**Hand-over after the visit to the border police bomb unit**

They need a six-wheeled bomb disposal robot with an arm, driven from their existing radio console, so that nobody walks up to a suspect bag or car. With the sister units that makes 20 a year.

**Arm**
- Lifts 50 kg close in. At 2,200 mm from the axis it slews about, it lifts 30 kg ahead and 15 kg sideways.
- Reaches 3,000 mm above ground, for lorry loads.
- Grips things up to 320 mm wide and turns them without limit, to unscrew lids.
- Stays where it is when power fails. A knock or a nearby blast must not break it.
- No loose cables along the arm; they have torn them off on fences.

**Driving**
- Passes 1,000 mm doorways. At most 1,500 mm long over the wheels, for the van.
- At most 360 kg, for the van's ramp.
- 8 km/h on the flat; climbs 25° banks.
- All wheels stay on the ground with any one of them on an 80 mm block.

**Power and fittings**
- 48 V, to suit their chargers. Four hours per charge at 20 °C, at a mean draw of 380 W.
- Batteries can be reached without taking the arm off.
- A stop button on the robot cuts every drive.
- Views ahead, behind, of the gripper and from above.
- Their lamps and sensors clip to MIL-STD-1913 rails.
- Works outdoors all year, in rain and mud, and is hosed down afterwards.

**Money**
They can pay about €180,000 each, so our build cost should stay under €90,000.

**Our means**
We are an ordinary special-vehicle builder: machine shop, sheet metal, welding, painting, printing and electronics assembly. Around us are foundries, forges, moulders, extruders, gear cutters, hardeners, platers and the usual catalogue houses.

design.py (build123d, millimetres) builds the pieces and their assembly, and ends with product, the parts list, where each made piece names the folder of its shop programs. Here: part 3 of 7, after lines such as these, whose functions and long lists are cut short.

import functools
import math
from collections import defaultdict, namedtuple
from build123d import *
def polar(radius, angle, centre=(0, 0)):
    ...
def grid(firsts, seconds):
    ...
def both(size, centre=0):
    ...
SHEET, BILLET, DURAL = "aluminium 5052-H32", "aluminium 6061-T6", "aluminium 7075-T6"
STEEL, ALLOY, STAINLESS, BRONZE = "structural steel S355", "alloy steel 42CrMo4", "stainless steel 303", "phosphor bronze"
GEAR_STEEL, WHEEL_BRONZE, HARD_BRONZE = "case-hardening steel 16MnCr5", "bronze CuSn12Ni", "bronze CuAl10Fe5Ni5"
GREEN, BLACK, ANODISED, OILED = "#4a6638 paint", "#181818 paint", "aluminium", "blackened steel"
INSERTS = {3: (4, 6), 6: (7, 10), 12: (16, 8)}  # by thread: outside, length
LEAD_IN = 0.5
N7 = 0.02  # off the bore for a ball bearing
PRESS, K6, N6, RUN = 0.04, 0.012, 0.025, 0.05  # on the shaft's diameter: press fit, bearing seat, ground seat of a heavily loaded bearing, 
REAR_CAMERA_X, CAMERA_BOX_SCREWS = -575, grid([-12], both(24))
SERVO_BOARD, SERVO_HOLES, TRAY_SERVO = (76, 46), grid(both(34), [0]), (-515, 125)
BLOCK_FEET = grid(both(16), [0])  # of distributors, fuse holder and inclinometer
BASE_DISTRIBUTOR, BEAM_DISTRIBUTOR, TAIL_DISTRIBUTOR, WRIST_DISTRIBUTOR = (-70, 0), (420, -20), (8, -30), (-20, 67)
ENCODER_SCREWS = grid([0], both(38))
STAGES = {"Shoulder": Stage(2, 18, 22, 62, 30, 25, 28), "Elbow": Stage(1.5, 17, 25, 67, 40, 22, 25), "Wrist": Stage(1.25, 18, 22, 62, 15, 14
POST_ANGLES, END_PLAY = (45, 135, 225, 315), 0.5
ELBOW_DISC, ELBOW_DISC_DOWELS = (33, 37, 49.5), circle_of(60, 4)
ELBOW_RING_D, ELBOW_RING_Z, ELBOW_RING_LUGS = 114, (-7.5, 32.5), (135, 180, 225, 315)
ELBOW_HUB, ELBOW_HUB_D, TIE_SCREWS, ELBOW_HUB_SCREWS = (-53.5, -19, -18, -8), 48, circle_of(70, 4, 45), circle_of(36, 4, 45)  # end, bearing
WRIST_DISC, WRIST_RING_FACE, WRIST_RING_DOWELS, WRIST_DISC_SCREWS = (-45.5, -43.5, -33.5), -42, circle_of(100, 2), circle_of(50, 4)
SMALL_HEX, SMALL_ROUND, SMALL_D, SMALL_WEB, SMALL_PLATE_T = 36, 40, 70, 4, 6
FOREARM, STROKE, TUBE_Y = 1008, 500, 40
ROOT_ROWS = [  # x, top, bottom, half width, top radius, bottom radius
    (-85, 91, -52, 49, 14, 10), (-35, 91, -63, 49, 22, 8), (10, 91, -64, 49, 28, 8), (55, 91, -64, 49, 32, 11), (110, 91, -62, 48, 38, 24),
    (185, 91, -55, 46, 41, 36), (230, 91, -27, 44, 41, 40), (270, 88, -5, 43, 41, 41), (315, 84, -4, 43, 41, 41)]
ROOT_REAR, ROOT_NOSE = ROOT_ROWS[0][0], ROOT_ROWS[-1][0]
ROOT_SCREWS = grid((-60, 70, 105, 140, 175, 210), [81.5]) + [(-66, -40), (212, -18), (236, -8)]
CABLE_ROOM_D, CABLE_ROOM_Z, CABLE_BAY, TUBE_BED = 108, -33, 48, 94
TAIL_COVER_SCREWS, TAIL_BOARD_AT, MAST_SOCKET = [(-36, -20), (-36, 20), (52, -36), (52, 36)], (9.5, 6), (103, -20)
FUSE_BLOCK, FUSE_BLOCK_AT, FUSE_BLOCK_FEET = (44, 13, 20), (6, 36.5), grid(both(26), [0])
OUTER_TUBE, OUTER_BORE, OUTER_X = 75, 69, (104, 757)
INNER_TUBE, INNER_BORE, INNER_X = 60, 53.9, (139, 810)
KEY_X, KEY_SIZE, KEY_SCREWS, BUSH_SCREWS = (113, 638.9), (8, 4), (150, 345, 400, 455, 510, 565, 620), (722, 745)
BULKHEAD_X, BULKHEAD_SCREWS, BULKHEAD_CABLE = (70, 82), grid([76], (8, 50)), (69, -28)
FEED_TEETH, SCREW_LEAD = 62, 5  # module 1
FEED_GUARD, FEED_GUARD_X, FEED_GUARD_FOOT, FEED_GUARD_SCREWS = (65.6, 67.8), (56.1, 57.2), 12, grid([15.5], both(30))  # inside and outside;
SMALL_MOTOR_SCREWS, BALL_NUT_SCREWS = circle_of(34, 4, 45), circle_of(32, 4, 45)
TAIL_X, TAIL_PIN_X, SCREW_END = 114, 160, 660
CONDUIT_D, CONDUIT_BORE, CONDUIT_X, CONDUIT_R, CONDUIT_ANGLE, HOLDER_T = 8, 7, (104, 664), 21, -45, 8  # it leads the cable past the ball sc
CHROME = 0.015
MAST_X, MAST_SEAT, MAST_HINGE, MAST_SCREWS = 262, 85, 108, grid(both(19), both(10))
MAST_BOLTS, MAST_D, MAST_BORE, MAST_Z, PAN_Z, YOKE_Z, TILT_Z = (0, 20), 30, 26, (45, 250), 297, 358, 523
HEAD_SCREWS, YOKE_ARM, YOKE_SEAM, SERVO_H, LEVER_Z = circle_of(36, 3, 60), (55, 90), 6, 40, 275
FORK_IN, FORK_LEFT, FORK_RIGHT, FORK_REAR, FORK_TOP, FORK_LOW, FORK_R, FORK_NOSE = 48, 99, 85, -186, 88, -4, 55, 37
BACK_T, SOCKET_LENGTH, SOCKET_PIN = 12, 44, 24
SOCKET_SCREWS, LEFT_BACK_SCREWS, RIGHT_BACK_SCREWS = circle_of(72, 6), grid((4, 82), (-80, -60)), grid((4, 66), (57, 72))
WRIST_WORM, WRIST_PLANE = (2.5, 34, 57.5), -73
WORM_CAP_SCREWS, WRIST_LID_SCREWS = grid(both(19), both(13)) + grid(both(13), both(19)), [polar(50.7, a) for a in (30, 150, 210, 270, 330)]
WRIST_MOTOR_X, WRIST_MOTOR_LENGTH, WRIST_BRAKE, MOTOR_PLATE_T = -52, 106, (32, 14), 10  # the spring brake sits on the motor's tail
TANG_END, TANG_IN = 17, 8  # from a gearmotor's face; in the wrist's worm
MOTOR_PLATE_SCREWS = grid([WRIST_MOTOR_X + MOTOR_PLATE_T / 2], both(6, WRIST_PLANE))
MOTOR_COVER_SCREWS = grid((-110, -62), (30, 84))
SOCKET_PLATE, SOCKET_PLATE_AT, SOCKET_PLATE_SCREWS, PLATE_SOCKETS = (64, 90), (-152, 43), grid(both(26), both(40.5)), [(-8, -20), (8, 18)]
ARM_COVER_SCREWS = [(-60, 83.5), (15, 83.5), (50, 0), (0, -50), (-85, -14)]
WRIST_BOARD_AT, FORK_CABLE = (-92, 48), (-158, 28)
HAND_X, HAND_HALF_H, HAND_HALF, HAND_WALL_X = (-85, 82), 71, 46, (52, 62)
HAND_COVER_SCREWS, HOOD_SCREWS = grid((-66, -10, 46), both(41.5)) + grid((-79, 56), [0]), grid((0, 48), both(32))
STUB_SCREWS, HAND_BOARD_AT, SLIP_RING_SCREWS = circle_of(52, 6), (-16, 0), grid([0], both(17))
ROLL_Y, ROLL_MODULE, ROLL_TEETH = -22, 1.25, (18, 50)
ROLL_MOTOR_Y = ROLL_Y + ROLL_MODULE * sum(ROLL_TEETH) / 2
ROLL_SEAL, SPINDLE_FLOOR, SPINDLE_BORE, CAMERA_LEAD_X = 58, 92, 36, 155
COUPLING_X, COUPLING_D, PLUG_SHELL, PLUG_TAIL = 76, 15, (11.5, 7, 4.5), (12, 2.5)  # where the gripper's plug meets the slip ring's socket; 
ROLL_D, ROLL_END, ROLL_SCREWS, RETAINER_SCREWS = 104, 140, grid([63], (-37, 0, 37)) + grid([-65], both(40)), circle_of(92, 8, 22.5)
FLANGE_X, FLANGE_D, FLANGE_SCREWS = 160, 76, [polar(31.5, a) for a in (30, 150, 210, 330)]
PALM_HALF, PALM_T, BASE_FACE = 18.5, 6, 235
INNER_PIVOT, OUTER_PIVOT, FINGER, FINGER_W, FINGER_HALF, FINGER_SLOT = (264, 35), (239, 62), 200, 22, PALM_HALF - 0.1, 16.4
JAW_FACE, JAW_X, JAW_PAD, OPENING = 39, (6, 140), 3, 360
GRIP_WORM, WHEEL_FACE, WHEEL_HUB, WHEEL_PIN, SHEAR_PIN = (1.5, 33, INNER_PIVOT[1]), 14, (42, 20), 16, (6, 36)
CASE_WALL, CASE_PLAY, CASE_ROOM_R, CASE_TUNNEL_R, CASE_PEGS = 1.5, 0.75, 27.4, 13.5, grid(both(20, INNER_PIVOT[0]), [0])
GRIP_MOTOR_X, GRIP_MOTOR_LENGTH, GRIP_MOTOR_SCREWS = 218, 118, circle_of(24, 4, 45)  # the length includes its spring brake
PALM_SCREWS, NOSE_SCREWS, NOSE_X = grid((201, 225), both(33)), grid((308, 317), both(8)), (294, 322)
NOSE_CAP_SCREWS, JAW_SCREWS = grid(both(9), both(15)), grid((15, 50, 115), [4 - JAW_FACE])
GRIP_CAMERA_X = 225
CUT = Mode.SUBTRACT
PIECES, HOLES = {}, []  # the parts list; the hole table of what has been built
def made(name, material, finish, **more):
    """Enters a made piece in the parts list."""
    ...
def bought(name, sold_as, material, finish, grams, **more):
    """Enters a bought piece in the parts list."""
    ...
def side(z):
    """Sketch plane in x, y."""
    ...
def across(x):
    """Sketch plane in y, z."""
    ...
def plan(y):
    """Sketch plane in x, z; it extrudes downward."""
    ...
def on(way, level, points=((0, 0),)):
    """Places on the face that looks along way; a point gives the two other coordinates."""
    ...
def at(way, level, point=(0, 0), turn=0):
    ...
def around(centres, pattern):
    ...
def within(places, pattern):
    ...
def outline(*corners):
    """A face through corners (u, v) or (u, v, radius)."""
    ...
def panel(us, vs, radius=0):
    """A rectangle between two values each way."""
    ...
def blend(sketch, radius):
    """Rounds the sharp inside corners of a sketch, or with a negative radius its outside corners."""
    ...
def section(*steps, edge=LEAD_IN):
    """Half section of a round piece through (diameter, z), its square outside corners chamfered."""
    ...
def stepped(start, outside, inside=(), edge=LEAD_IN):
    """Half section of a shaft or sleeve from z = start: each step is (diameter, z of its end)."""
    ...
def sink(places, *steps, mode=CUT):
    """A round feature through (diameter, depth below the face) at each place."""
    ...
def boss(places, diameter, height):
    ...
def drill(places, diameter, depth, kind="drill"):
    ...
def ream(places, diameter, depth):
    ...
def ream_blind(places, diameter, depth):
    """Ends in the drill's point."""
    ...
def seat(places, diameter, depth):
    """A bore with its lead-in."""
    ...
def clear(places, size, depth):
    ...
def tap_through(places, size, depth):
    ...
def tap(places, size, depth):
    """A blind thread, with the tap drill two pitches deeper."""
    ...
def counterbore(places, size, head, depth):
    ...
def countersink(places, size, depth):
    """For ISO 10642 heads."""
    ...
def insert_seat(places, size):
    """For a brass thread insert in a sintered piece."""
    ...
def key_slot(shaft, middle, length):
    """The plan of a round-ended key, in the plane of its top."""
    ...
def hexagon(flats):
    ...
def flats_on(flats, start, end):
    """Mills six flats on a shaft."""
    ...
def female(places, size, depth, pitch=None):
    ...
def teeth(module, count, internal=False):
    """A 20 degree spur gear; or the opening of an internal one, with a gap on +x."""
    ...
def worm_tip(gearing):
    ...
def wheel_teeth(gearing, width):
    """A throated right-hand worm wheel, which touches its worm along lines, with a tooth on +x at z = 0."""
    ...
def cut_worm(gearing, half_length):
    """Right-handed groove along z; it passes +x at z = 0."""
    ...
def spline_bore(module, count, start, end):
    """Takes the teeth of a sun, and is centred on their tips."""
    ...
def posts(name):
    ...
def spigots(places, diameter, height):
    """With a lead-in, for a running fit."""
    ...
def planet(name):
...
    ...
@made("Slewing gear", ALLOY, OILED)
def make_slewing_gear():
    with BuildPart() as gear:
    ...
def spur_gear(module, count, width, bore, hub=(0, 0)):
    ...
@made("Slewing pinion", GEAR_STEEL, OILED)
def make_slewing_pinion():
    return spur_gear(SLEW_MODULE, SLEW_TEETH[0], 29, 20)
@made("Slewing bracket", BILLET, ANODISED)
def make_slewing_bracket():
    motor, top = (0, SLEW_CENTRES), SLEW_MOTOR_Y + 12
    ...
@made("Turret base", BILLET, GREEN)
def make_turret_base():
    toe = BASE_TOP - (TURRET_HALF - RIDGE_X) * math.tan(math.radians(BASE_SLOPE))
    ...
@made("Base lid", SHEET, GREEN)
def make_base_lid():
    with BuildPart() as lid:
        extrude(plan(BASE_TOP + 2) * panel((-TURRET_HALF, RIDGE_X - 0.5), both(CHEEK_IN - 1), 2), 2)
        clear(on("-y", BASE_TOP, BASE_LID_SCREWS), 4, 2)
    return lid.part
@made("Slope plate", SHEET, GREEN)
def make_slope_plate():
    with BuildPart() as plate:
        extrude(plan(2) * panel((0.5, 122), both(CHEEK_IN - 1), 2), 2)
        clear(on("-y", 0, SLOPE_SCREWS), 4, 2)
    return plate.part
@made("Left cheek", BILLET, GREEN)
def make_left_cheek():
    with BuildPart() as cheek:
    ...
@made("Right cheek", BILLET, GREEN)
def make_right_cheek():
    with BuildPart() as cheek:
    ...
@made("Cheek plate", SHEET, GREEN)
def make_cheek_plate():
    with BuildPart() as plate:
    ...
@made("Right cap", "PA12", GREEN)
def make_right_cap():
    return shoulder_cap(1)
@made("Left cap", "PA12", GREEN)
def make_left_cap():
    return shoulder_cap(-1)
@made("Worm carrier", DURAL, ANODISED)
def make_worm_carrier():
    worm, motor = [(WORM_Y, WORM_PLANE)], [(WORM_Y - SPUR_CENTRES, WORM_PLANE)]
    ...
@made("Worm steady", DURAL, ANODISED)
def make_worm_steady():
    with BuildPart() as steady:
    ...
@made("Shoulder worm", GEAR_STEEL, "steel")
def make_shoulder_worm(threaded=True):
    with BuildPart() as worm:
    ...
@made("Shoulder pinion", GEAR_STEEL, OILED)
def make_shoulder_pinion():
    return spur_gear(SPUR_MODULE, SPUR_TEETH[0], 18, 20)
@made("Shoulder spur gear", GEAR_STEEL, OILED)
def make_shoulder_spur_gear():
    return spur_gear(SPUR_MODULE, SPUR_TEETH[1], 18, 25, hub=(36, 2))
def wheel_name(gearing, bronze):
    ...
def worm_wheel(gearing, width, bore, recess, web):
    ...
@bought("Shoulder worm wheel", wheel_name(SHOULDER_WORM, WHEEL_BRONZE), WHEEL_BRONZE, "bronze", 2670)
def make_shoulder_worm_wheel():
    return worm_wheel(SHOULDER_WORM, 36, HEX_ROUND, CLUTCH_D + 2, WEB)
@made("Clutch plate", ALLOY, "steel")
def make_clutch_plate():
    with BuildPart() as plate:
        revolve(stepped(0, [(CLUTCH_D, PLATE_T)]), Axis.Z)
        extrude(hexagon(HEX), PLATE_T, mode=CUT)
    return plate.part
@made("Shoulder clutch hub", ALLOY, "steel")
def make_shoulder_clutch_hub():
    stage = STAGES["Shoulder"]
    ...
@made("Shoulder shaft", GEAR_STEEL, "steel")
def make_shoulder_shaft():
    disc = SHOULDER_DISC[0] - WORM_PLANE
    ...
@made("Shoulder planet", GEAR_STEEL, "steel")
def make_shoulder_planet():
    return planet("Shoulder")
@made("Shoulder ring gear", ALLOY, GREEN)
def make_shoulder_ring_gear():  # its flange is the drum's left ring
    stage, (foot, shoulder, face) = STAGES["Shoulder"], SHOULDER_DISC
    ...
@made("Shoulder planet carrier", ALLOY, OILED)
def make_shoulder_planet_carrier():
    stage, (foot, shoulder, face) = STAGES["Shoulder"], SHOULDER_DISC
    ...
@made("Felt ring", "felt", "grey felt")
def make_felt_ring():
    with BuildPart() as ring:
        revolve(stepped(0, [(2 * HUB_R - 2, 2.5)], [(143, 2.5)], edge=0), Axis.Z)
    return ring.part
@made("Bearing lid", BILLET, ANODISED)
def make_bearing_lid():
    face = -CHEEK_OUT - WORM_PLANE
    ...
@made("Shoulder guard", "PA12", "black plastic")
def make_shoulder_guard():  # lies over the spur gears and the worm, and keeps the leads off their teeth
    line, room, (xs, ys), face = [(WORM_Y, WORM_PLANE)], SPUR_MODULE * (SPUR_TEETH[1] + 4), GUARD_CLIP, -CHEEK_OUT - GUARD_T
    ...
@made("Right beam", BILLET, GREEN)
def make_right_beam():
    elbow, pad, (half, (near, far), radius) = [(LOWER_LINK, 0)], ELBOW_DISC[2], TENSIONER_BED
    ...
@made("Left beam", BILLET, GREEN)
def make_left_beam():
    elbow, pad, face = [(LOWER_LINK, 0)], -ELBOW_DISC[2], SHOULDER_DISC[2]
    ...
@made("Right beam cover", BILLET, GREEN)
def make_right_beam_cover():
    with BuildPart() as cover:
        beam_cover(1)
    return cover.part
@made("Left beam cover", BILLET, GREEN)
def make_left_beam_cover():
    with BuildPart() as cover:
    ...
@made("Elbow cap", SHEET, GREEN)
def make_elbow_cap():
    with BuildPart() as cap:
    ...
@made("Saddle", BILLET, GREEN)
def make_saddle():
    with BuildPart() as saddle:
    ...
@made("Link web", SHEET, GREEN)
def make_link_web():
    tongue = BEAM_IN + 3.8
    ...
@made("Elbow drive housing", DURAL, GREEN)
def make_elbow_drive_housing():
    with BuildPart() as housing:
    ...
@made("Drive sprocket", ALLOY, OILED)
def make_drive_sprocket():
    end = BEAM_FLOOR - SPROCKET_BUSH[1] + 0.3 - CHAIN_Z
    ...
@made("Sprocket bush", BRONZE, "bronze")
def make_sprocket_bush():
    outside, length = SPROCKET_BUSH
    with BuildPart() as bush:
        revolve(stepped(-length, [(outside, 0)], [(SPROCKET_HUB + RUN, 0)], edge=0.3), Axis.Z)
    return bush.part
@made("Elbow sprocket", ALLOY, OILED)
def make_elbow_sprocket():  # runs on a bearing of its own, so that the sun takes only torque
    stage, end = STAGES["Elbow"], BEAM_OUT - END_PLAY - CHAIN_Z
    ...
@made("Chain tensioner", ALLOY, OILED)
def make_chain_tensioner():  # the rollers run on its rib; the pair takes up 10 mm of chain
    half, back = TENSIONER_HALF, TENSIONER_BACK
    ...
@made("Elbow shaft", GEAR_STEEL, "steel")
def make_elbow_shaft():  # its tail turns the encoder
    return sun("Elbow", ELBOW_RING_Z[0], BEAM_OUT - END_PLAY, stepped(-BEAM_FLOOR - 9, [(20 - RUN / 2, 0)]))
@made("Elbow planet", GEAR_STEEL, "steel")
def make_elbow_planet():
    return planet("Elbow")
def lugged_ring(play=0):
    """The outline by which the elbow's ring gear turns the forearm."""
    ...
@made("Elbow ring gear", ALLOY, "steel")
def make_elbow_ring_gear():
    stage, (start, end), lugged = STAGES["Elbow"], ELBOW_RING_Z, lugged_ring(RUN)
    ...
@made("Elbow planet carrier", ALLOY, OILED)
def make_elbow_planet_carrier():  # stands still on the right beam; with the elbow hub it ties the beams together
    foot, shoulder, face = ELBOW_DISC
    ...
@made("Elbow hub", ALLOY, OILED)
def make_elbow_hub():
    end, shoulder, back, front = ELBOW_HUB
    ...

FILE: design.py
# ================================================================ forearm
def root_row(x):
    """The root's section at x, on a curve through the rows that never overshoots them."""
    k = max(i for i, row in enumerate(ROOT_ROWS[:-1]) if row[0] <= x)

    def slope(i, column):
        rates = [(b[column] - a[column]) / (b[0] - a[0]) for a, b in zip(ROOT_ROWS, ROOT_ROWS[1:])][max(i - 1, 0):i + 1]
        return 2 * rates[0] * rates[-1] / (rates[0] + rates[-1]) if rates[0] * rates[-1] > 0 else 0

    a, b = ROOT_ROWS[k:k + 2]
    h, t = b[0] - a[0], (x - a[0]) / (b[0] - a[0])
    return [(1 + 2 * t) * (1 - t) ** 2 * a[c] + t * (1 - t) ** 2 * h * slope(k, c) + t * t * (3 - 2 * t) * b[c] + t * t * (t - 1) * h * slope(k + 1, c) for c in range(1, 6)]


def root_skin(hand):
    sections = []
    for x in range(ROOT_REAR, ROOT_NOSE + 1, 20):
        top, bottom, half, top_round, bottom_round = root_row(x)
        sheet = across(x) * outline((bottom, 0), (top, 0), (top, half, top_round), (bottom, half, bottom_round))
        sections.append((sheet if hand > 0 else sheet.mirror(Plane.XY)).outer_wire())
    return Solid.make_loft(sections)


def root_half(hand):
    """What both halves of the forearm root share; hand is 1 on the right."""
    way = "+z" if hand > 0 else "-z"
    add(root_skin(hand))
    extrude(panel((56, 108), (-56, 74), 5.5), hand * 34, mode=CUT)  # gear room
    extrude(panel((33, 70), (39.5, 74), 5.5), 30 if hand > 0 else -41, mode=CUT)
    extrude(panel((50, 70), (29, 74), 5.5), hand * 11, mode=CUT)  # for the ball screw's lock nut
    extrude(panel((90, 190), (-45, 20), 5.5), hand * 23, mode=CUT)  # motor room
    extrude(panel((ROOT_REAR - 10, 50), (60, 74)), hand * 18, mode=CUT)  # cable way
    bed = outline((TUBE_BED, TUBE_Y), (TUBE_BED, TUBE_Y + OUTER_TUBE / 2, 10), (ROOT_NOSE + 5, TUBE_Y + OUTER_TUBE / 2), (ROOT_NOSE + 5, TUBE_Y))
    revolve(bed, Axis((0, TUBE_Y, 0), (1, 0, 0)), mode=CUT)
    extrude(side(-50) * panel((MAST_X - 36, ROOT_NOSE + 20), (MAST_SEAT, 120), 10), 100, mode=CUT)
    tap_through(on("+y", MAST_SEAT, [p for p in around([(MAST_X, 0)], MAST_SCREWS) if p[1] * hand > 0]), 5, 14)
    counterbore(on(way, hand * 50, BULKHEAD_SCREWS), 5, 10, 16)
    tap(on("-x", ROOT_REAR, [p for p in TAIL_COVER_SCREWS if p[1] * hand > 0]), 4, 9)


@made("Right forearm half", BILLET, GREEN)
def make_right_forearm_half():
    lugged, lip = lugged_ring(), ELBOW_DISC[1] + 10
    with BuildPart() as half:
        root_half(1)
        extrude(lugged, ELBOW_RING_Z[1], dir=(0, 0, 1), mode=CUT)
        seat(on("-z", ELBOW_RING_Z[1]), 100 - N7, lip - ELBOW_RING_Z[1])
        drill(on("+z", 50), 94, 50 - lip)
        counterbore(on("+z", 50, ROOT_SCREWS), 5, 39, 50)
        with BuildSketch(side(18)):  # opens the counterbores along the back, which would end in feather edges
            with Locations(*[(x, y + 10) for x, y in ROOT_SCREWS if min(x, y) > 0]):
                SlotCenterToCenter(20, 11, rotation=90)
        extrude(amount=32, mode=CUT)
        tap(on("-x", ROOT_REAR, around([TAIL_BOARD_AT], SERVO_HOLES) + around([FUSE_BLOCK_AT], FUSE_BLOCK_FEET)), 3, 6)
        extrude(panel((120, ROOT_NOSE + 5), both(100)), 0.5, mode=CUT)  # slit, so that the halves clamp the tube
    return half.part


@made("Left forearm half", BILLET, GREEN)
def make_left_forearm_half():
    floor, lip = ELBOW_HUB[1], ELBOW_HUB[1] - 12.2  # leaves the forearm 0.2 of end play
    with BuildPart() as half:
        root_half(-1)
        seat(on("+z", 0), ELBOW_RING_D, -ELBOW_RING_Z[0])
        drill(on("+z", 0), 95, -floor)
        seat(on("+z", floor), 72 - N7, floor - lip)
        drill(on("+z", lip), 66, lip - CABLE_ROOM_Z)
        drill(on("-z", -50), CABLE_ROOM_D, 50 + CABLE_ROOM_Z)
        drill(on("-z", -50, [polar(55, CABLE_BAY)]), 30, 50 + CABLE_ROOM_Z)
        tap(on("-x", ROOT_REAR, around([TAIL_DISTRIBUTOR], BLOCK_FEET)), 3, 6)
        tap(on("+z", 0, ROOT_SCREWS), 5, 11)
    return half.part


def tail_body(inset):
    with BuildPart() as body:
        shape = outline((ROOT_REAR, -50 + inset), (ROOT_REAR, 117 - inset), (-138 + inset, 117 - inset, 14 - inset), (-149 + inset, 34, 300), (-136 + inset, -47 + inset, 14 - inset))
        extrude(side(inset - 47) * shape, 2 * (47 - inset))
        fillet([e for face in body.faces().filter_by(Axis.Z) for e in face.edges() if e.center().X < ROOT_REAR - 1], 9 - inset)
    return body.part


@made("Elbow cover", "PA12", GREEN)
def make_elbow_cover():
    skin = tail_body(0)
    with BuildPart() as room:
        add(tail_body(3))
        extrude(across(ROOT_REAR) * panel((80, 120), both(50)), -8, mode=CUT)
        drill(on("+x", ROOT_REAR, TAIL_COVER_SCREWS), 13, 70)
    with BuildPart() as cover:
        add(skin)
        add(room.part, mode=CUT)
        counterbore(on("-x", ROOT_REAR - 70, TAIL_COVER_SCREWS), 4, 65, 70)
        insert_seat(on("+x", ROOT_REAR, [MAST_SOCKET]), 12)
    return cover.part


@made("Outer tube", BILLET, GREEN)
def make_outer_tube():
    with BuildPart() as tube:
        with BuildSketch(across(OUTER_X[0])):
            Circle(OUTER_TUBE / 2)
            Circle(OUTER_BORE / 2, mode=CUT)
        extrude(amount=OUTER_X[1] - OUTER_X[0])
        clear(on("-y", -OUTER_TUBE / 2, grid(KEY_SCREWS + BUSH_SCREWS, [0])), 4, 5)
    return tube.part


def key_bed():
    """How far below the tube's axis the key's edges lie on the bore."""
    return math.sqrt(OUTER_BORE**2 - KEY_SIZE[0] ** 2) / 2


@made("Guide key", "stainless steel 304", "stainless steel")
def make_guide_key():
    with BuildPart() as key:
        extrude(plan(KEY_SIZE[1] - key_bed()) * panel(KEY_X, both(KEY_SIZE[0] / 2)), KEY_SIZE[1])
        tap_through(on("-y", -key_bed(), grid(KEY_SCREWS, [0])), 4, KEY_SIZE[1])
    return key.part


@made("Stop sleeve", "acetal (POM)", "black plastic")
def make_stop_sleeve():
    with BuildPart() as sleeve:
        revolve(stepped(INNER_X[0] + STROKE, [(OUTER_BORE - 0.2, 712)], [(INNER_TUBE + 1, 712)]), Axis.Z)
    return sleeve.part


@made("Tube bush", BRONZE, GREEN)
def make_tube_bush():
    end = INNER_X[1] - SOCKET_LENGTH
    with BuildPart() as bush:
        revolve(stepped(712, [(OUTER_BORE - RUN, OUTER_X[1]), (OUTER_TUBE, end)], [(INNER_TUBE + 0.1, end - 5), (68, end)]), Axis.Z)
        tap_through(on("-x", -OUTER_BORE / 2, grid([0], BUSH_SCREWS)), 4, 6)
    return bush.part


@made("Inner tube", STEEL, "chrome")
def make_inner_tube():
    with BuildPart() as tube:
        with BuildSketch(across(INNER_X[0])):
            Circle(INNER_TUBE / 2 - CHROME)  # ground, then plated to size
            Circle(INNER_BORE / 2, mode=CUT)
        extrude(amount=INNER_X[1] - INNER_X[0])
        ream(on("+z", INNER_TUBE / 2, grid((TAIL_PIN_X, INNER_X[1] - SOCKET_PIN), [0])), 8, INNER_TUBE)
    return tube.part


@made("Tube tail", BRONZE, "bronze")
def make_tube_tail():
    with BuildPart() as tail:
        revolve(stepped(TAIL_X, [(OUTER_BORE - 0.25, INNER_X[0]), (INNER_BORE - 0.3, 170)], [(24, 170)]), Axis.Z)
        extrude(side(TAIL_X) * panel((-40, -29.9), both(KEY_SIZE[0] / 2 + 0.05)), INNER_X[0] - TAIL_X, mode=CUT)
        tap(within([Rot(0, 0, CONDUIT_ANGLE)], on("-z", TAIL_X, BALL_NUT_SCREWS)), 4, 10)
        drill(on("-z", TAIL_X, [polar(CONDUIT_R, CONDUIT_ANGLE)]), CONDUIT_D + 0.5, 60)
        ream(on("+y", 30, [(0, TAIL_PIN_X)]), 8, 60)
    return tail.part


@made("Conduit", "stainless steel 304", "stainless steel")
def make_conduit():
    with BuildPart() as tube:
        revolve(stepped(CONDUIT_X[0], [(CONDUIT_D, CONDUIT_X[1])], [(CONDUIT_BORE, CONDUIT_X[1])], edge=0), Axis.Z)
    return tube.part


@made("Conduit holder", BILLET, ANODISED)
def make_conduit_holder():
    with BuildPart() as holder:
        revolve(stepped(0, [(OUTER_BORE - 0.1, HOLDER_T)]), Axis.Z)
        extrude(panel(both(15.5), both(22), 5.5), HOLDER_T, mode=CUT)  # passes the ball nut
        drill(on("+z", HOLDER_T, [(CONDUIT_R, 0)]), CONDUIT_D + 0.1, HOLDER_T)
    return holder.part


@made("Bulkhead", BILLET, ANODISED)
def make_bulkhead():
    screw, motor = [(TUBE_Y, 0)], [(TUBE_Y - FEED_TEETH, 0)]
    with BuildPart() as wall:
        extrude(across(BULKHEAD_X[0]) * panel((-50, 73.5), both(34), 3), BULKHEAD_X[1] - BULKHEAD_X[0])
        boss(on("+x", BULKHEAD_X[1], screw), 36, 14)
        seat(on("+x", BULKHEAD_X[1] + 14, screw) + on("-x", BULKHEAD_X[0], screw), 26 - N7, 8)
        drill(on("-x", BULKHEAD_X[0], screw), 21, 26)
        seat(on("+x", BULKHEAD_X[1], motor), 24, 12)
        counterbore(on("-x", BULKHEAD_X[0], around(motor, SMALL_MOTOR_SCREWS)), 4, 6, 12)
        for span in ((17, 45), (-45, -17)):  # the cables are laid in with their plugs on
            extrude(across(BULKHEAD_X[0]) * panel((57, 85), span, 5.5), 12, mode=CUT)
        tap(on("+z", 34, BULKHEAD_SCREWS) + on("-z", -34, BULKHEAD_SCREWS), 5, 12)
        tap_through(on("-x", BULKHEAD_X[0], FEED_GUARD_SCREWS), 3, BULKHEAD_X[1] - BULKHEAD_X[0])
    return wall.part


@made("Feed gear", GEAR_STEEL, OILED)
def make_feed_gear():
    return spur_gear(1, FEED_TEETH, 10, 10, hub=(15, 2))


@made("Feed guard", "PA12", "black plastic")
def make_feed_guard():  # a hood over the ball screw's gear; the leads pass outside it
    axis, (inside, outside), (back, floor) = [(TUBE_Y, 0)], FEED_GUARD, FEED_GUARD_X
    with BuildPart() as guard:
        boss(on("+x", back, axis), outside, BULKHEAD_X[0] - back)
        extrude(across(BULKHEAD_X[0]) * panel((FEED_GUARD_FOOT, TUBE_Y), both(outside / 2 - 0.2)), -3)
        drill(on("+x", BULKHEAD_X[0], axis), inside, BULKHEAD_X[0] - floor)
        drill(on("-x", back, axis), 21, floor - back)  # passes the lock nut
        extrude(across(floor) * panel((0, TUBE_Y), both(23)), BULKHEAD_X[0] - floor, mode=CUT)  # open to the motor's gear
        split(bisect_by=Plane.ZX.offset(FEED_GUARD_FOOT))
        clear(on("+x", BULKHEAD_X[0], FEED_GUARD_SCREWS), 3, 3)
    return guard.part


# ---------------------------------------------------------------- camera mast
@made("Mast foot", BILLET, BLACK)
def make_mast_foot():
    bed = MAST_SEAT - MAST_HINGE
    with BuildPart() as foot:
        extrude(side(bed) * panel(both(25), both(16), 3), 6)
        extrude(plan(16) * outline((-13, bed), (13, bed), (13, 31, 12), (-13, 31, 12)), 32)
        extrude(side(bed + 6) * panel(both(20), both(7.05)), 60, mode=CUT)
        clear(on("+z", bed + 6, MAST_SCREWS), 5, 6)
        clear(on("+y", 16, grid([0], MAST_BOLTS)), 8, 16)
        tap_through(on("-y", -16, grid([0], MAST_BOLTS)), 8, 16)
    return foot.part


@made("Mast lug", BILLET, BLACK)
def make_mast_lug():
    with BuildPart() as lug:
        revolve(stepped(-10, [(24, 33), (MAST_D + 4, MAST_Z[0]), (MAST_BORE - 0.1, MAST_Z[0] + 35)]), Axis.Z)
        for span in ((7, 20), (-20, -7)):
            extrude(side(-10) * panel(both(20), span), 43, mode=CUT)
        clear(on("+y", 7, grid([0], MAST_BOLTS)), 8, 14)
    return lug.part


@made("Mast tube", BILLET, BLACK)
def make_mast_tube():
    with BuildPart() as tube:
        revolve(stepped(MAST_Z[0], [(MAST_D, MAST_Z[1])], [(MAST_BORE, MAST_Z[1])], edge=0), Axis.Z)
    return tube.part


@made("Mast socket", BILLET, BLACK)
def make_mast_socket():
    with BuildPart() as socket:
        revolve(stepped(MAST_Z[1] - 40, [(39, PAN_Z)], [(MAST_D + 0.1, MAST_Z[1]), (20, PAN_Z)]), Axis.Z)
        tap_through(on("-y", -20, [(0, LEVER_Z)]), 8, 20)
    return socket.part


@made("Pan housing", BILLET, BLACK)
def make_pan_housing():
    with BuildPart() as housing:
        revolve(stepped(PAN_Z - 28, [(20 - RUN, PAN_Z), (62, YOKE_Z - 1)], [(0, YOKE_Z - SERVO_H), (55, YOKE_Z - 1)]), Axis.Z)
        counterbore(on("-z", PAN_Z, HEAD_SCREWS), 4, 15, 21)
        drill(on("-x", -31, [(0, PAN_Z + 32)]), 11, 8)
    return housing.part


def yoke_arm(inset=0):
    half, foot, top = 34 - inset, YOKE_Z - 4 + inset, TILT_Z + 36 - inset
    return outline((-half, foot, 5 - inset), (half, foot, 5 - inset), (half, top, 30 - inset), (-half, top, 30 - inset))


@made("Camera yoke", "PA12", BLACK)
def make_camera_yoke():
    inner, outer = YOKE_ARM
    with BuildPart() as yoke:
        extrude(plan(-inner) * yoke_arm(), outer - inner)
        fillet(yoke.faces().sort_by(Axis.Y)[0].edges(), 4)
        extrude(plan(YOKE_SEAM - outer) * (yoke_arm(-1) - yoke_arm(0.6)), 0.8, mode=CUT)  # the side cover is printed with the arm
        extrude(side(YOKE_Z) * outline((-33, -inner), (33, -inner), (33, 45, 8), (-33, 45, 8)), 32)
        drill(on("+y", -inner, [(0, TILT_Z)]), 45, 28)
        counterbore(within([at("+y", -outer, (0, TILT_Z))], on("-z", 0, HEAD_SCREWS)), 4, 1.5, 8)
        drill(on("-z", YOKE_Z), 10.2, 22)
        insert_seat(on("+x", 33, [(0, YOKE_Z + 11)]), 6)
        drill(on("+x", 33, [(0, YOKE_Z + 11)]), 6.3, 33)
        drill(on("-z", YOKE_Z - 4, [(0, -(inner + outer) / 2)]), 16, TILT_Z - YOKE_Z - 10)  # cable way
        drill(on("-x", -34, [(-(inner + outer) / 2, TILT_Z - 43)]), 8, 34)
    return yoke.part


# ================================================================ wrist
@made("Tube socket", DURAL, BLACK)
def make_tube_socket():
    with BuildPart() as socket:
        revolve(stepped(-SOCKET_LENGTH, [(76, 10 - SOCKET_LENGTH), (86, 0)], [(INNER_TUBE + 0.02, 0)]), Axis.Z)
        tap(on("+z", 0, SOCKET_SCREWS), 6, 15)
        ream(on("+y", 43, [(0, -SOCKET_PIN)]), 8, 86)
    return socket.part


@made("Wrist back plate", BILLET, GREEN)
def make_wrist_back_plate():
    with BuildPart() as plate:
        extrude(across(FORK_REAR) * panel((FORK_LOW, FORK_TOP), (-FORK_LEFT, FORK_RIGHT), 3), -BACK_T)
        drill(on("+x", FORK_REAR, [(TUBE_Y, 0)]), 36, BACK_T)
        clear(on("+x", FORK_REAR, LEFT_BACK_SCREWS + RIGHT_BACK_SCREWS + around([(TUBE_Y, 0)], SOCKET_SCREWS)), 6, BACK_T)
    return plate.part


def fork_outline():
    with BuildSketch() as sheet:
        add(outline((FORK_NOSE, 0), (FORK_NOSE, FORK_TOP, 4), (FORK_REAR, FORK_TOP), (FORK_REAR, FORK_LOW), (-116, FORK_LOW, 12), (-94, -24, 12), (0, -30)))
        Circle(FORK_R)
        fillet(sheet.vertices().filter_by(lambda v: abs(math.hypot(v.X, v.Y) - FORK_R) < 0.01 and abs(v.Y) > 1), 7.5)
    return sheet.face()


def socket_plate_screws():
    return around([SOCKET_PLATE_AT], SOCKET_PLATE_SCREWS)

@made("Wrist gear arm", BILLET, GREEN)
def make_wrist_gear_arm():
    worm = [(WRIST_WORM[2], WRIST_PLANE)]
    with BuildPart() as arm:
        extrude(side(-FORK_LEFT) * fork_outline(), FORK_LEFT - FORK_IN, dir=(0, 0, 1))
        motor_room = outline((-40, 35, 5.5), (-40, 80, 5.5), (-165, 80, 5.5), (-169, 76, 4), (-181, 76, 5.5), (-181, 12, 5.5), (-126, 12, 5.5), (-126, 35, 4))
        extrude(side(-FORK_LEFT) * motor_room, 48, mode=CUT)  # long enough to draw the tang out of the worm
        seat(on("-z", -FORK_LEFT), 93, 39)
        seat(on("+z", -FORK_IN), 90, 12)
        tap(on("+z", -FORK_IN, WRIST_LID_SCREWS), 4, 8)
        ream_blind(on("+z", -FORK_IN, WRIST_RING_DOWELS), 6, 9)
        seat(on("+x", FORK_NOSE, worm), 37 - N7, FORK_NOSE + 35)
        drill(on("+x", -35, worm), 31, 6)
        extrude(side(-FORK_LEFT) * panel((FORK_NOSE, 60), (33, FORK_TOP)), FORK_LEFT - FORK_IN, mode=CUT)
        tap(on("+x", FORK_NOSE, around(worm, WORM_CAP_SCREWS)), 4, 7.1)
        tap(on("-z", -FORK_LEFT, WRIST_LID_SCREWS + MOTOR_COVER_SCREWS + socket_plate_screws()), 4, 9.5)
        clear(on("+y", FORK_TOP, MOTOR_PLATE_SCREWS), 4, 8)
        drill(on("+z", -FORK_IN, [FORK_CABLE]), 14, 4)
        tap(on("-x", FORK_REAR, LEFT_BACK_SCREWS), 6, 15)
    return arm.part


@made("Wrist cable arm", BILLET, GREEN)
def make_wrist_cable_arm():
    with BuildPart() as arm:
        extrude(side(FORK_IN) * fork_outline(), FORK_RIGHT - FORK_IN, dir=(0, 0, 1))
        with BuildSketch(side(62)) as room:
            add(panel((-172, 10), (12, 78)))
            Circle(45)
            blend(room, -7.5)
        extrude(amount=30, mode=CUT)
        seat(on("-z", FORK_IN), 47 - N7, 9)
        drill(on("-z", FORK_IN), 41, 14)
        drill(on("-z", FORK_IN, [FORK_CABLE]), 20, 14)
        tap(on("+z", 62, ENCODER_SCREWS + around([WRIST_BOARD_AT], SERVO_HOLES) + around([WRIST_DISTRIBUTOR], BLOCK_FEET)), 3, 7)
        tap(on("+z", FORK_RIGHT, ARM_COVER_SCREWS + socket_plate_screws()), 4, 9.5)
        tap(on("-x", FORK_REAR, RIGHT_BACK_SCREWS[:3]), 6, 15)
        tap_through(on("-x", FORK_REAR, RIGHT_BACK_SCREWS[3:]), 6, 14)
    return arm.part


@made("Cable arm cover", SHEET, GREEN)
def make_cable_arm_cover():
    with BuildPart() as cover:
        extrude(side(FORK_RIGHT) * fork_outline(), 3, dir=(0, 0, 1))
        clear(on("-z", FORK_RIGHT, ARM_COVER_SCREWS + socket_plate_screws()), 4, 3)
        drill(on("-z", FORK_RIGHT, around([SOCKET_PLATE_AT], PLATE_SOCKETS)), 15, 3)
    return cover.part


@made("Wrist motor cover", SHEET, GREEN)
def make_wrist_motor_cover():
    with BuildPart() as cover:
        extrude(side(-FORK_LEFT) * outline((-119.5, 24, 2), (-53, 24, 3), (-34, 46, 3), (-34, FORK_TOP + 0.5, 3), (-119.5, FORK_TOP + 0.5, 2)), -4)
        clear(on("+z", -FORK_LEFT, MOTOR_COVER_SCREWS), 4, 4)
    return cover.part


@made("Socket plate", SHEET, GREEN)
def make_socket_plate():
    with BuildPart() as plate:
        with BuildSketch():
            RectangleRounded(*SOCKET_PLATE, 4)
        extrude(amount=6)
        clear(on("-z", 0, SOCKET_PLATE_SCREWS), 4, 6)
        tap_through(on("-z", 0, PLATE_SOCKETS), 12, 6)
    return plate.part


@made("Worm cap", BILLET, GREEN)
def make_worm_cap():
    with BuildPart() as cap:
        with BuildSketch():
            RectangleRounded(48, 48, 6)
        extrude(amount=4)
        revolve(stepped(-1.5, [(37 - N7 - RUN, 0)], [(31, 0)], edge=0), Axis.Z)
        clear(on("+z", 4, WORM_CAP_SCREWS), 4, 4)
    return cap.part


@made("Wrist lid", BILLET, GREEN)
def make_wrist_lid():
    with BuildPart() as lid:
        revolve(section((0, -110), (44, -110), (56, -103), (2 * FORK_R, -103), (2 * FORK_R, -FORK_LEFT), (93 - RUN, -FORK_LEFT), (93 - RUN, -97), (32 - N7, -97), (32 - N7, -106.3), (27, -106.3), (27, -107.5), (0, -107.5)), Axis.Z)
        clear(on("+z", -FORK_LEFT, WRIST_LID_SCREWS), 4, 4)
    return lid.part


@made("Wrist motor plate", BILLET, ANODISED)
def make_wrist_motor_plate():
    worm, front = [(WRIST_WORM[2], WRIST_PLANE)], WRIST_MOTOR_X + MOTOR_PLATE_T
    with BuildPart() as plate:
        extrude(side(WRIST_PLANE) * outline((WRIST_MOTOR_X, 35.5), (front, 35.5, 4), (front, 80, 4), (WRIST_MOTOR_X, 80)), 22, both=True)
        seat(on("-x", WRIST_MOTOR_X, worm), 24, MOTOR_PLATE_T)
        counterbore(on("+x", front, around(worm, SMALL_MOTOR_SCREWS)), 4, 4, MOTOR_PLATE_T)
        tap_through(on("+y", 80, MOTOR_PLATE_SCREWS), 4, 15)
    return plate.part


def drive_socket(end, width, length):
    """Takes the tang of a gearmotor's shaft."""
    extrude(side(end) * panel(both(length / 2), both(width / 2), width / 2), 10, mode=CUT)


@made("Wrist worm", GEAR_STEEL, "steel")
def make_wrist_worm(threaded=True):
    end = WRIST_MOTOR_X + TANG_END - TANG_IN
    with BuildPart() as worm:
        revolve(stepped(end, [(20 + K6, -26), (23, -17), (worm_tip(WRIST_WORM), 17), (23, 26), (20 + K6, 35)]), Axis.Z)
        drive_socket(end, 7, 14)
        if threaded:
            cut_worm(WRIST_WORM, 17)
    return worm.part


@bought("Wrist worm wheel", wheel_name(WRIST_WORM, WHEEL_BRONZE), WHEEL_BRONZE, "bronze", 515)
def make_wrist_worm_wheel():
    return worm_wheel(WRIST_WORM, 20, SMALL_ROUND, SMALL_D + 2, SMALL_WEB)


@made("Wrist clutch plate", ALLOY, "steel")
def make_wrist_clutch_plate():
    with BuildPart() as plate:
        revolve(stepped(0, [(SMALL_D, SMALL_PLATE_T)]), Axis.Z)
        extrude(hexagon(SMALL_HEX), SMALL_PLATE_T, mode=CUT)
    return plate.part


@made("Wrist clutch hub", ALLOY, "steel")
def make_wrist_clutch_hub():
    stage = STAGES["Wrist"]
    nose = WRIST_DISC[0] - stage.width - 2 * END_PLAY - WRIST_PLANE
    with BuildPart() as hub:
        revolve(stepped(-23.5, [(35, -14.6), (32.6, -11.4), (35, -9), (SMALL_ROUND - RUN, SMALL_WEB), (SMALL_D, nose)]), Axis.Z)
        flats_on(SMALL_HEX - 0.1, -9, 1 - SMALL_WEB)
        spline_bore(stage.module, stage.sun, -23.5, nose)
    return hub.part


@made("Wrist drive shaft", GEAR_STEEL, "steel")
def make_wrist_drive_shaft():
    return sun("Wrist", -97, WRIST_DISC[0], stepped(-106, [(15 + K6, WRIST_DISC[0] + 9)]))


@made("Wrist planet", GEAR_STEEL, "steel")
def make_wrist_planet():
    return planet("Wrist")


@made("Wrist ring gear", ALLOY, OILED)
def make_wrist_ring_gear():
    stage, (_, shoulder, face), start = STAGES["Wrist"], WRIST_DISC, -FORK_IN - 12
    with BuildPart() as ring:
        revolve(stepped(start, [(90 - RUN, -FORK_IN), (2 * FORK_R, WRIST_RING_FACE), (92, face)], [(stage.module * (stage.ring - 2), shoulder), (85 - N7, face)]), Axis.Z)
        extrude(side(start) * teeth(stage.module, stage.ring, internal=True), shoulder - start, mode=CUT)
        clear(on("+z", WRIST_RING_FACE, WRIST_LID_SCREWS), 4, FORK_IN + WRIST_RING_FACE)
        ream(on("+z", WRIST_RING_FACE, WRIST_RING_DOWELS), 6, FORK_IN + WRIST_RING_FACE)
    return ring.part


@made("Wrist planet carrier", ALLOY, OILED)
def make_wrist_planet_carrier():
    stage, (foot, shoulder, face) = STAGES["Wrist"], WRIST_DISC
    with BuildPart() as carrier:
        revolve(stepped(foot, [(69, shoulder), (65 + K6, face), (30 - RUN, face + 3)], [(32 - N7, foot + 9), (26, foot + 10.5), (0, face + 3)]), Axis.Z)
        spigots(on("-z", foot, posts("Wrist")), stage.post, stage.width + END_PLAY)
        counterbore(on("-z", foot, WRIST_DISC_SCREWS), 5, 6, face - foot)
        ream_blind(on("+z", face, posts("Wrist")), 8, 8.5)
    return carrier.part


@made("Wrist cable shaft", ALLOY, "steel")
def make_wrist_cable_shaft():
    with BuildPart() as shaft:
        revolve(stepped(HAND_HALF - 8, [(68 - RUN, HAND_HALF), (35, FORK_IN), (30 + K6, 70)], [(20, 70)]), Axis.Z)
        countersink(on("+z", HAND_HALF, STUB_SCREWS), 6, 8)
    return shaft.part


@made("Hand body", BILLET, GREEN)
def make_hand_body():
    motor, roll = [(ROLL_MOTOR_Y, 0)], [(ROLL_Y, 0)]
    room, face = (HAND_X[0] + 10, HAND_WALL_X[0]), WRIST_DISC[2]
    with BuildPart() as body:
        extrude(side(-HAND_HALF) * panel(HAND_X, both(HAND_HALF_H)), 2 * HAND_HALF)
        extrude(plan(HAND_HALF_H) * panel(room, (-22, 29), 7.5), 2 * HAND_HALF_H, mode=CUT)
        extrude(plan(HAND_HALF_H) * panel((room[1] - 16, room[1]), (-29, 0), 7.5), 2 * HAND_HALF_H, mode=CUT)
        for level in (HAND_HALF_H, -38):
            extrude(plan(level) * panel(room, (-29, 37), 7.5), HAND_HALF_H - 38, mode=CUT)
        with BuildSketch(across(HAND_WALL_X[1])):  # gear room
            with Locations(*roll):
                Circle(35)
            with Locations(*motor):
                Circle(24)
        extrude(amount=30, mode=CUT)
        drill(on("+x", HAND_WALL_X[1], motor + roll), 24, 10)
        counterbore(on("+x", HAND_WALL_X[1], around(motor, SMALL_MOTOR_SCREWS)), 4, 4, 10)
        countersink(on("+x", HAND_WALL_X[1], around(roll, SLIP_RING_SCREWS)), 3, 10)
        drill(on("-x", HAND_X[0], motor), 46, 18)
        drill(on("-z", -HAND_HALF), 2 * FORK_R + 2, HAND_HALF + face + 1)  # room for the ring gear
        boss(on("-z", face + 1), 70, 1)
        seat(on("-z", face), 30, 4)
        tap_through(on("-z", face, WRIST_DISC_SCREWS), 5, -22 - face)
        ream(on("-z", face, posts("Wrist")), 8, -22 - face)
        seat(on("+z", HAND_HALF), 68, 8)
        tap_through(on("+z", HAND_HALF, STUB_SCREWS), 6, 17)
        drill(on("+z", HAND_HALF - 8), 24, 9)  # cable way
        tap(on("+y", HAND_HALF_H, HAND_COVER_SCREWS) + on("-y", -HAND_HALF_H, HAND_COVER_SCREWS), 4, 9.5)
        tap(on("+x", HAND_X[1], ROLL_SCREWS), 5, 14)
        tap(on("-x", HAND_X[0], HOOD_SCREWS[:3]), 4, 10)
        tap_through(on("-x", HAND_X[0], HOOD_SCREWS[3:]), 4, 12)
    return body.part


@made("Hand cover", SHEET, GREEN)
def make_hand_cover():
    with BuildPart() as cover:
        extrude(panel((-84, 61), both(HAND_HALF), 6), 4)
        clear(on("-z", 0, HAND_COVER_SCREWS), 4, 4)
        tap_through(on("-z", 0, around([HAND_BOARD_AT], SERVO_HOLES)), 3, 4)
    return cover.part


@made("Wrist hood", "PA12", BLACK)
def make_wrist_hood():
    def arch(x, inset, top):
        return across(x) * outline((inset - 24, inset - 45, 8 - inset), (top - inset, inset - 45, 40 - inset), (top - inset, 45 - inset, 40 - inset), (inset - 24, 45 - inset, 8 - inset))

    with BuildPart() as hood:
        loft([arch(HAND_X[0], 0, HAND_HALF_H), arch(HAND_X[0] - 38, 0, 82)])
        loft([arch(HAND_X[0], 3, HAND_HALF_H), arch(HAND_X[0] - 35, 3, 81)], mode=CUT)
        boss(on("-x", HAND_X[0], HOOD_SCREWS), 13, 36)
        counterbore(on("-x", HAND_X[0] - 38, HOOD_SCREWS), 4, 33, 38)
    return hood.part


@made("Roll housing", BILLET, GREEN)
def make_roll_housing():
    roll = [(ROLL_Y, 0)]
    with BuildPart() as housing:
        with BuildSketch(across(HAND_X[1])) as plate:
            Rectangle(2 * HAND_HALF_H, 2 * HAND_HALF)
            with Locations(*roll):
                Circle(ROLL_D / 2)
            blend(plate, 10)
        extrude(amount=8)
        with BuildSketch(across(HAND_X[1])) as brow:
            with Locations(*roll):
                Circle(ROLL_D / 2)
            with Locations((ROLL_MOTOR_Y, 0)):
                Circle(36)
            blend(brow, 10)
        extrude(amount=26)
        boss(on("+x", HAND_X[1], roll), ROLL_D, ROLL_END - HAND_X[1])
        for span in ((HAND_HALF, 60), (-60, -HAND_HALF)):
            extrude(across(HAND_X[1]) * panel(both(80), span), 16, mode=CUT)
        seat(on("+x", ROLL_END, roll), 80, 13)
        drill(on("-x", HAND_X[1], roll), 73, ROLL_END - HAND_X[1])
        clear(on("-x", HAND_X[1], ROLL_SCREWS), 5, 8)
        tap(on("+x", ROLL_END, around(roll, RETAINER_SCREWS)), 4, 11)
    return housing.part


@made("Bearing retainer", BILLET, GREEN)
def make_bearing_retainer():
    bore, width, _ = SEALS[ROLL_SEAL]
    with BuildPart() as ring:
        revolve(stepped(ROLL_END, [(ROLL_D, ROLL_END + 7), (80, ROLL_END + 1 + width)], [(68, ROLL_END + 1), (bore, ROLL_END + 1 + width)]), Axis.Z)
        clear(on("-z", ROLL_END, RETAINER_SCREWS), 4, 7)
    return ring.part


@made("Roll spindle", ALLOY, OILED)
def make_roll_spindle():
    with BuildPart() as spindle:
        revolve(stepped(64, [(30 + PRESS, 81), (42, 114), (50, 125), (47.6, 128.2), (50 + K6, ROLL_END), (ROLL_SEAL, 150), (FLANGE_D, FLANGE_X)], [(0, SPINDLE_FLOOR), (SPINDLE_BORE, FLANGE_X)]), Axis.Z)
        seat(on("-z", 64), COUPLING_D + 1, SPINDLE_FLOOR - 64)
        drill(on("+x", FLANGE_D / 2, [(0, CAMERA_LEAD_X)]), 6, 21)  # cable way
        extrude(key_slot(30, 72.5, 16), -7, mode=CUT)
        tap_through(on("+z", FLANGE_X, FLANGE_SCREWS), 6, 10)
    return spindle.part


@made("Plug holder", "PA12", "black plastic")
def make_plug_holder():  # a cup on the grip motor's tail, with room for the wires
    tail = GRIP_MOTOR_X - GRIP_MOTOR_LENGTH - SPINDLE_FLOOR
    with BuildPart() as cup:
        revolve(stepped(LEAD_IN, [(SPINDLE_BORE - 0.5, tail + 8)], [PLUG_TAIL, (27, tail), (30.2, tail + 8)]), Axis.Z)
        extrude(side(PLUG_TAIL[1]) * panel((0, SPINDLE_BORE), both(1.5)), 20, mode=CUT)  # passes the camera's lead
    return cup.part


@made("Roll pinion", GEAR_STEEL, OILED)
def make_roll_pinion():
    return spur_gear(ROLL_MODULE, ROLL_TEETH[0], 17, 10)


@made("Roll gear", GEAR_STEEL, OILED)
def make_roll_gear():
    return spur_gear(ROLL_MODULE, ROLL_TEETH[1], 16, 30)


# ================================================================ gripper
@made("Gripper base", DURAL, BLACK)
def make_gripper_base():
    with BuildPart() as base:
        boss(on("+x", FLANGE_X), FLANGE_D, 12)
        extrude(across(FLANGE_X + 12) * panel(both(PALM_HALF), both(42)), BASE_FACE - FLANGE_X - 12)
        drill(on("-x", FLANGE_X), 33, GRIP_MOTOR_X - FLANGE_X)
        seat(on("+x", BASE_FACE), 32 - N7, 9)
        drill(on("+x", BASE_FACE), 25, 10)  # clears the bearing's inner ring
        drill(on("+x", BASE_FACE - 10), 16, BASE_FACE - 10 - GRIP_MOTOR_X)
        counterbore(on("+x", GRIP_MOTOR_X + 8, GRIP_MOTOR_SCREWS), 3, 4, 8)
        clear(on("-x", FLANGE_X, FLANGE_SCREWS), 6, 12)
        tap(on("+y", PALM_HALF, PALM_SCREWS) + on("-y", -PALM_HALF, PALM_SCREWS), 5, 12)
    return base.part


@made("Gripper nose", DURAL, BLACK)
def make_gripper_nose():
    with BuildPart() as nose:
        extrude(plan(PALM_HALF) * panel(NOSE_X, both(21), 4), 2 * PALM_HALF)
        seat(on("-x", NOSE_X[0]), 32 - N7, 9)
        drill(on("-x", NOSE_X[0]), 25, 10)
        tap(on("+y", PALM_HALF, NOSE_SCREWS) + on("-y", -PALM_HALF, NOSE_SCREWS), 4, 12)
        tap(on("+x", NOSE_X[1], NOSE_CAP_SCREWS), 4, 9)
    return nose.part


@made("Nose cap", SHEET, BLACK)
def make_nose_cap():
    with BuildPart() as cap:
        extrude(across(NOSE_X[1]) * panel(both(PALM_HALF), both(21), 3), 3)
        clear(on("-x", NOSE_X[1], NOSE_CAP_SCREWS), 4, 3)
    return cap.part


@made("Palm plate", DURAL, BLACK)
def make_palm_plate():
    half = [(193, 44, 4), (234, 80, 14), (260, 62, 10), (294, 22, 10), (NOSE_X[1], 22, 5)]
    with BuildPart() as plate:
        extrude(plan(PALM_T) * outline(*half, *[(x, -z, r) for x, z, r in half[::-1]]), PALM_T)
        ream(on("-y", 0, [(x, hand * z) for x, z in (INNER_PIVOT, OUTER_PIVOT) for hand in (-1, 1)]), 10, PALM_T)
        countersink(on("+y", PALM_T, PALM_SCREWS), 5, PALM_T)
        clear(on("-y", 0, NOSE_SCREWS), 4, PALM_T)
        drill(on("-y", 0, CASE_PEGS), 5, 3)
        tap_through(on("-y", 0, around([(GRIP_CAMERA_X, 0)], CAMERA_BOX_SCREWS)), 4, PALM_T)
    return plate.part


@made("Grip worm", GEAR_STEEL, "steel")
def make_grip_worm(threaded=True):
    with BuildPart() as worm:
        revolve(stepped(-38, [(15 + K6, -29), (17, -14), (worm_tip(GRIP_WORM), 14), (17, 30), (15 + K6, 39)]), Axis.Z)
        drive_socket(-38, 5, 10)
        if threaded:
            cut_worm(GRIP_WORM, 14)
    return worm.part


@bought("Finger wheel", wheel_name(GRIP_WORM, HARD_BRONZE), HARD_BRONZE, "bronze", 255)
def make_finger_wheel():
    hub, length = WHEEL_HUB
    with BuildPart() as wheel:
        wheel_teeth(GRIP_WORM, WHEEL_FACE)
        revolve(stepped(-length / 2, [(hub, length / 2)]), Axis.Z)
        ream(on("+z", length / 2), 10, length)
        ream(on("+z", length / 2, grid(both(WHEEL_PIN), [0])), SHEAR_PIN[0], length)  # half a tooth apart, one for each finger
    return wheel.part


@bought("Shear pin", "grooved brass shear pin 6 x 36, 13 kN in double shear", "brass C360", "brass", 9)
def make_shear_pin():
    return turned(stepped(-SHEAR_PIN[1] / 2, [(SHEAR_PIN[0] + 0.08, SHEAR_PIN[1] / 2)]))


@made("Grease case", "PA12", "black plastic")
def make_grease_case():  # two of them close round the worm and the wheels' hubs, inside the fingers' forks
    wheels, length, room = grid([INNER_PIVOT[0]], both(INNER_PIVOT[1])), NOSE_X[0] - BASE_FACE - 0.2, WHEEL_FACE / 2 + CASE_PLAY
    ends = on("+x", BASE_FACE + 0.1) + on("-x", NOSE_X[0] - 0.1)
    with BuildPart() as half:
        boss(on("+y", 0, wheels), 2 * (CASE_ROOM_R + CASE_WALL), room + CASE_WALL)
        boss(ends[:1], 2 * (CASE_TUNNEL_R + CASE_WALL), length)
        extrude(across(BASE_FACE + 0.1) * panel((0, PALM_HALF), both(5)), length)
        boss(ends, 36, 2)
        sink(on("+y", PALM_HALF, CASE_PEGS), (3.8, -2.5), (4.8, -2), (4.8, 0), mode=Mode.ADD)
        drill(on("-y", 0, wheels), 2 * CASE_ROOM_R, room)
        drill(on("-y", 0, wheels), WHEEL_HUB[0] + 0.5, room + CASE_WALL)
        drill(on("-x", BASE_FACE), 2 * CASE_TUNNEL_R, NOSE_X[0] - BASE_FACE)
        split(bisect_by=Plane.ZX)
    return half.part


@made("Finger link", DURAL, BLACK)
def make_finger_link():
    with BuildPart() as link:
        extrude(plan(FINGER_HALF) * panel((-FINGER_W / 2, FINGER + FINGER_W / 2), both(FINGER_W / 2), FINGER_W / 2), 2 * FINGER_HALF)
        for span, slot in (((-30, 56), WHEEL_HUB[1] + 0.1), ((FINGER - 48, FINGER + 30), FINGER_SLOT)):
            extrude(side(-FINGER_W) * panel(span, both(slot / 2), 5.5), 2 * FINGER_W, mode=CUT)
        ream(on("+y", FINGER_HALF, grid((0, FINGER), [0])), 10, 2 * FINGER_HALF)
        ream(on("+y", FINGER_HALF, [(WHEEL_PIN, 0)]), SHEAR_PIN[0], 2 * FINGER_HALF)
    return link.part


def finger_pin(grip):
    """Headed, with a groove for a DIN 6799 clip."""
    with BuildPart() as pin:
        revolve(stepped(-grip - 3.5, [(10 - RUN, -grip - 1.4), (8, -grip - 0.1), (10 - RUN, 0), (15, 2.5)], edge=0.3), Axis.Z)
    return pin.part


@made("Palm pin", STAINLESS, "stainless steel")
def make_palm_pin():
    return finger_pin(2 * (PALM_HALF + PALM_T))


@made("Jaw pin", STAINLESS, "stainless steel")
def make_jaw_pin():
    return finger_pin(2 * FINGER_HALF)


def jaw_heel():
    """The jaw's outer pin, from its inner one."""
    return (OUTER_PIVOT[0] - INNER_PIVOT[0], OUTER_PIVOT[1] - INNER_PIVOT[1])


@made("Jaw", DURAL, BLACK)
def make_jaw():
    with BuildPart() as jaw:
        extrude(plan(8) * outline((-42, 27, 10), (-25, 42, 10), (70, -14, 60), (JAW_X[1], -22, 3), (JAW_X[1], -JAW_FACE), (JAW_X[0], -JAW_FACE), (JAW_X[0], -24, 5.5)), 16)
        extrude(plan(15) * panel(JAW_X, (-JAW_FACE, 11 - JAW_FACE)), 30)
        ream(on("+y", 8, [(0, 0), jaw_heel()]), 10, 16)
        drill(on("+y", 8, [(26, -14), (52, -18)]), 5.5, 16)  # sockets for feelers
        tap(on("+y", 15, JAW_SCREWS) + on("-y", -15, JAW_SCREWS), 3, 7)  # for the tools that the jaws take
    return jaw.part


@made("Jaw pad", "rubber NBR", "black rubber")
def make_jaw_pad():
    with BuildPart() as pad:
        extrude(side(-JAW_FACE) * panel(JAW_X, both(15), 2), -JAW_PAD)
    return pad.part


# ================================================================ standard parts
CAP, BUTTON, SUNK, BOLT, GRUB = "Cap screw", "Button screw", "Countersunk screw", "Hexagon bolt", "Set screw"
STANDARDS = {CAP: "ISO4762", BUTTON: "ISO7380", SUNK: "ISO10642", BOLT: "ISO4017", GRUB: "ISO4026"}
CAP_HEAD, CAP_KEY = {3: 5.5, 4: 7, 5: 8.5, 6: 10, 8: 13, 10: 16}, {3: 2.5, 4: 3, 5: 4, 6: 5, 8: 6, 10: 8}
BUTTON_HEAD, SMALL_KEY = {3: 5.7, 4: 7.6, 5: 9.5, 6: 10.5, 8: 14}, {3: 2, 4: 2.5, 5: 3, 6: 4, 8: 5, 10: 6}
TAPER, ANGULAR, RADIAL, CROSSED = "taper roller bearing", "angular contact ball bearing", "sealed ball bearing", "sealed crossed roller bearing"
BEARINGS = {  # kind, bore, outside, width, width of the outer ring, grams
    "32007": (TAPER, 35, 62, 18, 14, 220), "30205": (TAPER, 25, 52, 16.25, 13, 150), "RB5013": (CROSSED, 50, 80, 13, 13, 270),
    "7904": (ANGULAR, 20, 37, 9, 9, 37), "7000": (ANGULAR, 10, 26, 8, 8, 19), "7002": (ANGULAR, 15, 32, 9, 9, 30),
    "6002": (RADIAL, 15, 32, 9, 9, 30), "6006": (RADIAL, 30, 55, 13, 13, 120), "6207": (RADIAL, 35, 72, 17, 17, 290),
    "61906": (RADIAL, 30, 47, 9, 9, 49), "61910": (RADIAL, 50, 72, 12, 12, 140), "61813": (RADIAL, 65, 85, 10, 10, 130),
    "61816": (RADIAL, 80, 100, 10, 10, 150), "61820": (RADIAL, 100, 125, 13, 13, 310), "61821": (RADIAL, 105, 130, 13, 13, 320)}
SLOTTED_NUTS = {  # DIN 981: thread, pitch, outside, face, height, grams
    "KM0": (10, 0.75, 18, 13.5, 4, 5), "KM4": (20, 1, 32, 26, 6, 19),
    "KM7": (35, 1.5, 52, 44, 8, 59), "KM10": (50, 1.5, 70, 61, 11, 140)}
SEALS = {45: (62, 8, 18), ROLL_SEAL: (72, 8, 20), 200: (230, 13, 190)}  # by shaft: outside, width, grams
DISC_SPRINGS = {"Shoulder": (100, 51, 7, 9.2, 7.55, 75000, 315), "Wrist": (70, 35.5, 4, 5.8, 4.8, 18500, 90)}  # outside, bore, thickness, free and fitted height, newtons, grams
DOWELS = [(6, 14), (8, 16), (8, 20), (8, 45), (8, 80), (10, 20), (12, 20)]
NUTS, WASHERS = {8: (13, 6.8), 10: (16, 8.4)}, {8: (8.4, 16, 1.6), 20: (21, 37, 3)}  # flats, height; bore, outside, thickness
KEYS = {(8, 16): (25, 7), (3, 10): (10, 3)}  # by width and length: shaft, height

for code, (kind, bore, outside, width, _, grams) in BEARINGS.items():
    for ring in ("Outer", "Inner"):
        PIECES[f"{ring} ring {code}"] = {"bought": f"{kind} {bore} x {outside} x {width} ({code})", "material": "bearing steel 100Cr6", "finish": "ground steel", "grams": grams / 2}
for code, (thread, pitch, _, _, height, grams) in SLOTTED_NUTS.items():
    PIECES[f"Slotted nut {code}"] = {"bought": f"self-locking slotted round nut {code}, M{thread} x {pitch}", "material": "steel C45", "finish": "steel", "grams": grams,
                                     "threads": female(on("+z", height), thread, height, pitch)}
for shaft, (outside, width, grams) in SEALS.items():
    PIECES[f"Shaft seal {shaft}"] = {"bought": f"rotary shaft seal {shaft} x {outside} x {width}, nbr", "material": "rubber NBR", "finish": "black rubber", "grams": grams}
for clutch, (outside, bore, thickness, free, _, newtons, grams) in DISC_SPRINGS.items():
    PIECES[f"{clutch} disc spring"] = {"bought": f"disc spring DIN 2093, {outside} x {bore} x {thickness}, {free} high when free, {newtons} N",
                                       "material": "spring steel", "finish": OILED, "grams": grams}
for axis_name, gearing in STAGES.items():
    PIECES[f"{axis_name} planet bush"] = {"bought": f"wrapped bronze plain bearing bush {gearing.post} x {gearing.bush} x {gearing.width}, with grease pockets", "material": BRONZE, "finish": "bronze"}
for diameter, length in DOWELS:
    PIECES[f"Dowel {diameter}x{length}"] = {"bought": f"ISO2338 {diameter}x{length}"}
for (width, length), (_, height) in KEYS.items():
    PIECES[f"Parallel key {width}x{length}"] = {"bought": f"parallel key {width} x {height} x {length} to DIN 6885 A", "material": "steel C45", "finish": "steel"}
for size in (3, 6):
    PIECES[f"Insert M{size}"] = {"bought": f"INSERT M{size}x{INSERTS[size][1]}"}
PIECES["Insert M12"] = {"bought": "knurled brass heat-set insert M12 x 1, 16 x 8", "material": "brass C360", "finish": "brass", "threads": female(on("+z", 0), 12, 8)}
for size in NUTS:
    PIECES[f"Nut M{size}"] = {"bought": f"ISO4032 M{size}", "finish": "stainless steel"}
for size in WASHERS:
    PIECES[f"Washer M{size}"] = {"bought": f"ISO7089 M{size}"}
PIECES["Pin clip"] = {"bought": "DIN6799 8", "flexible": True}
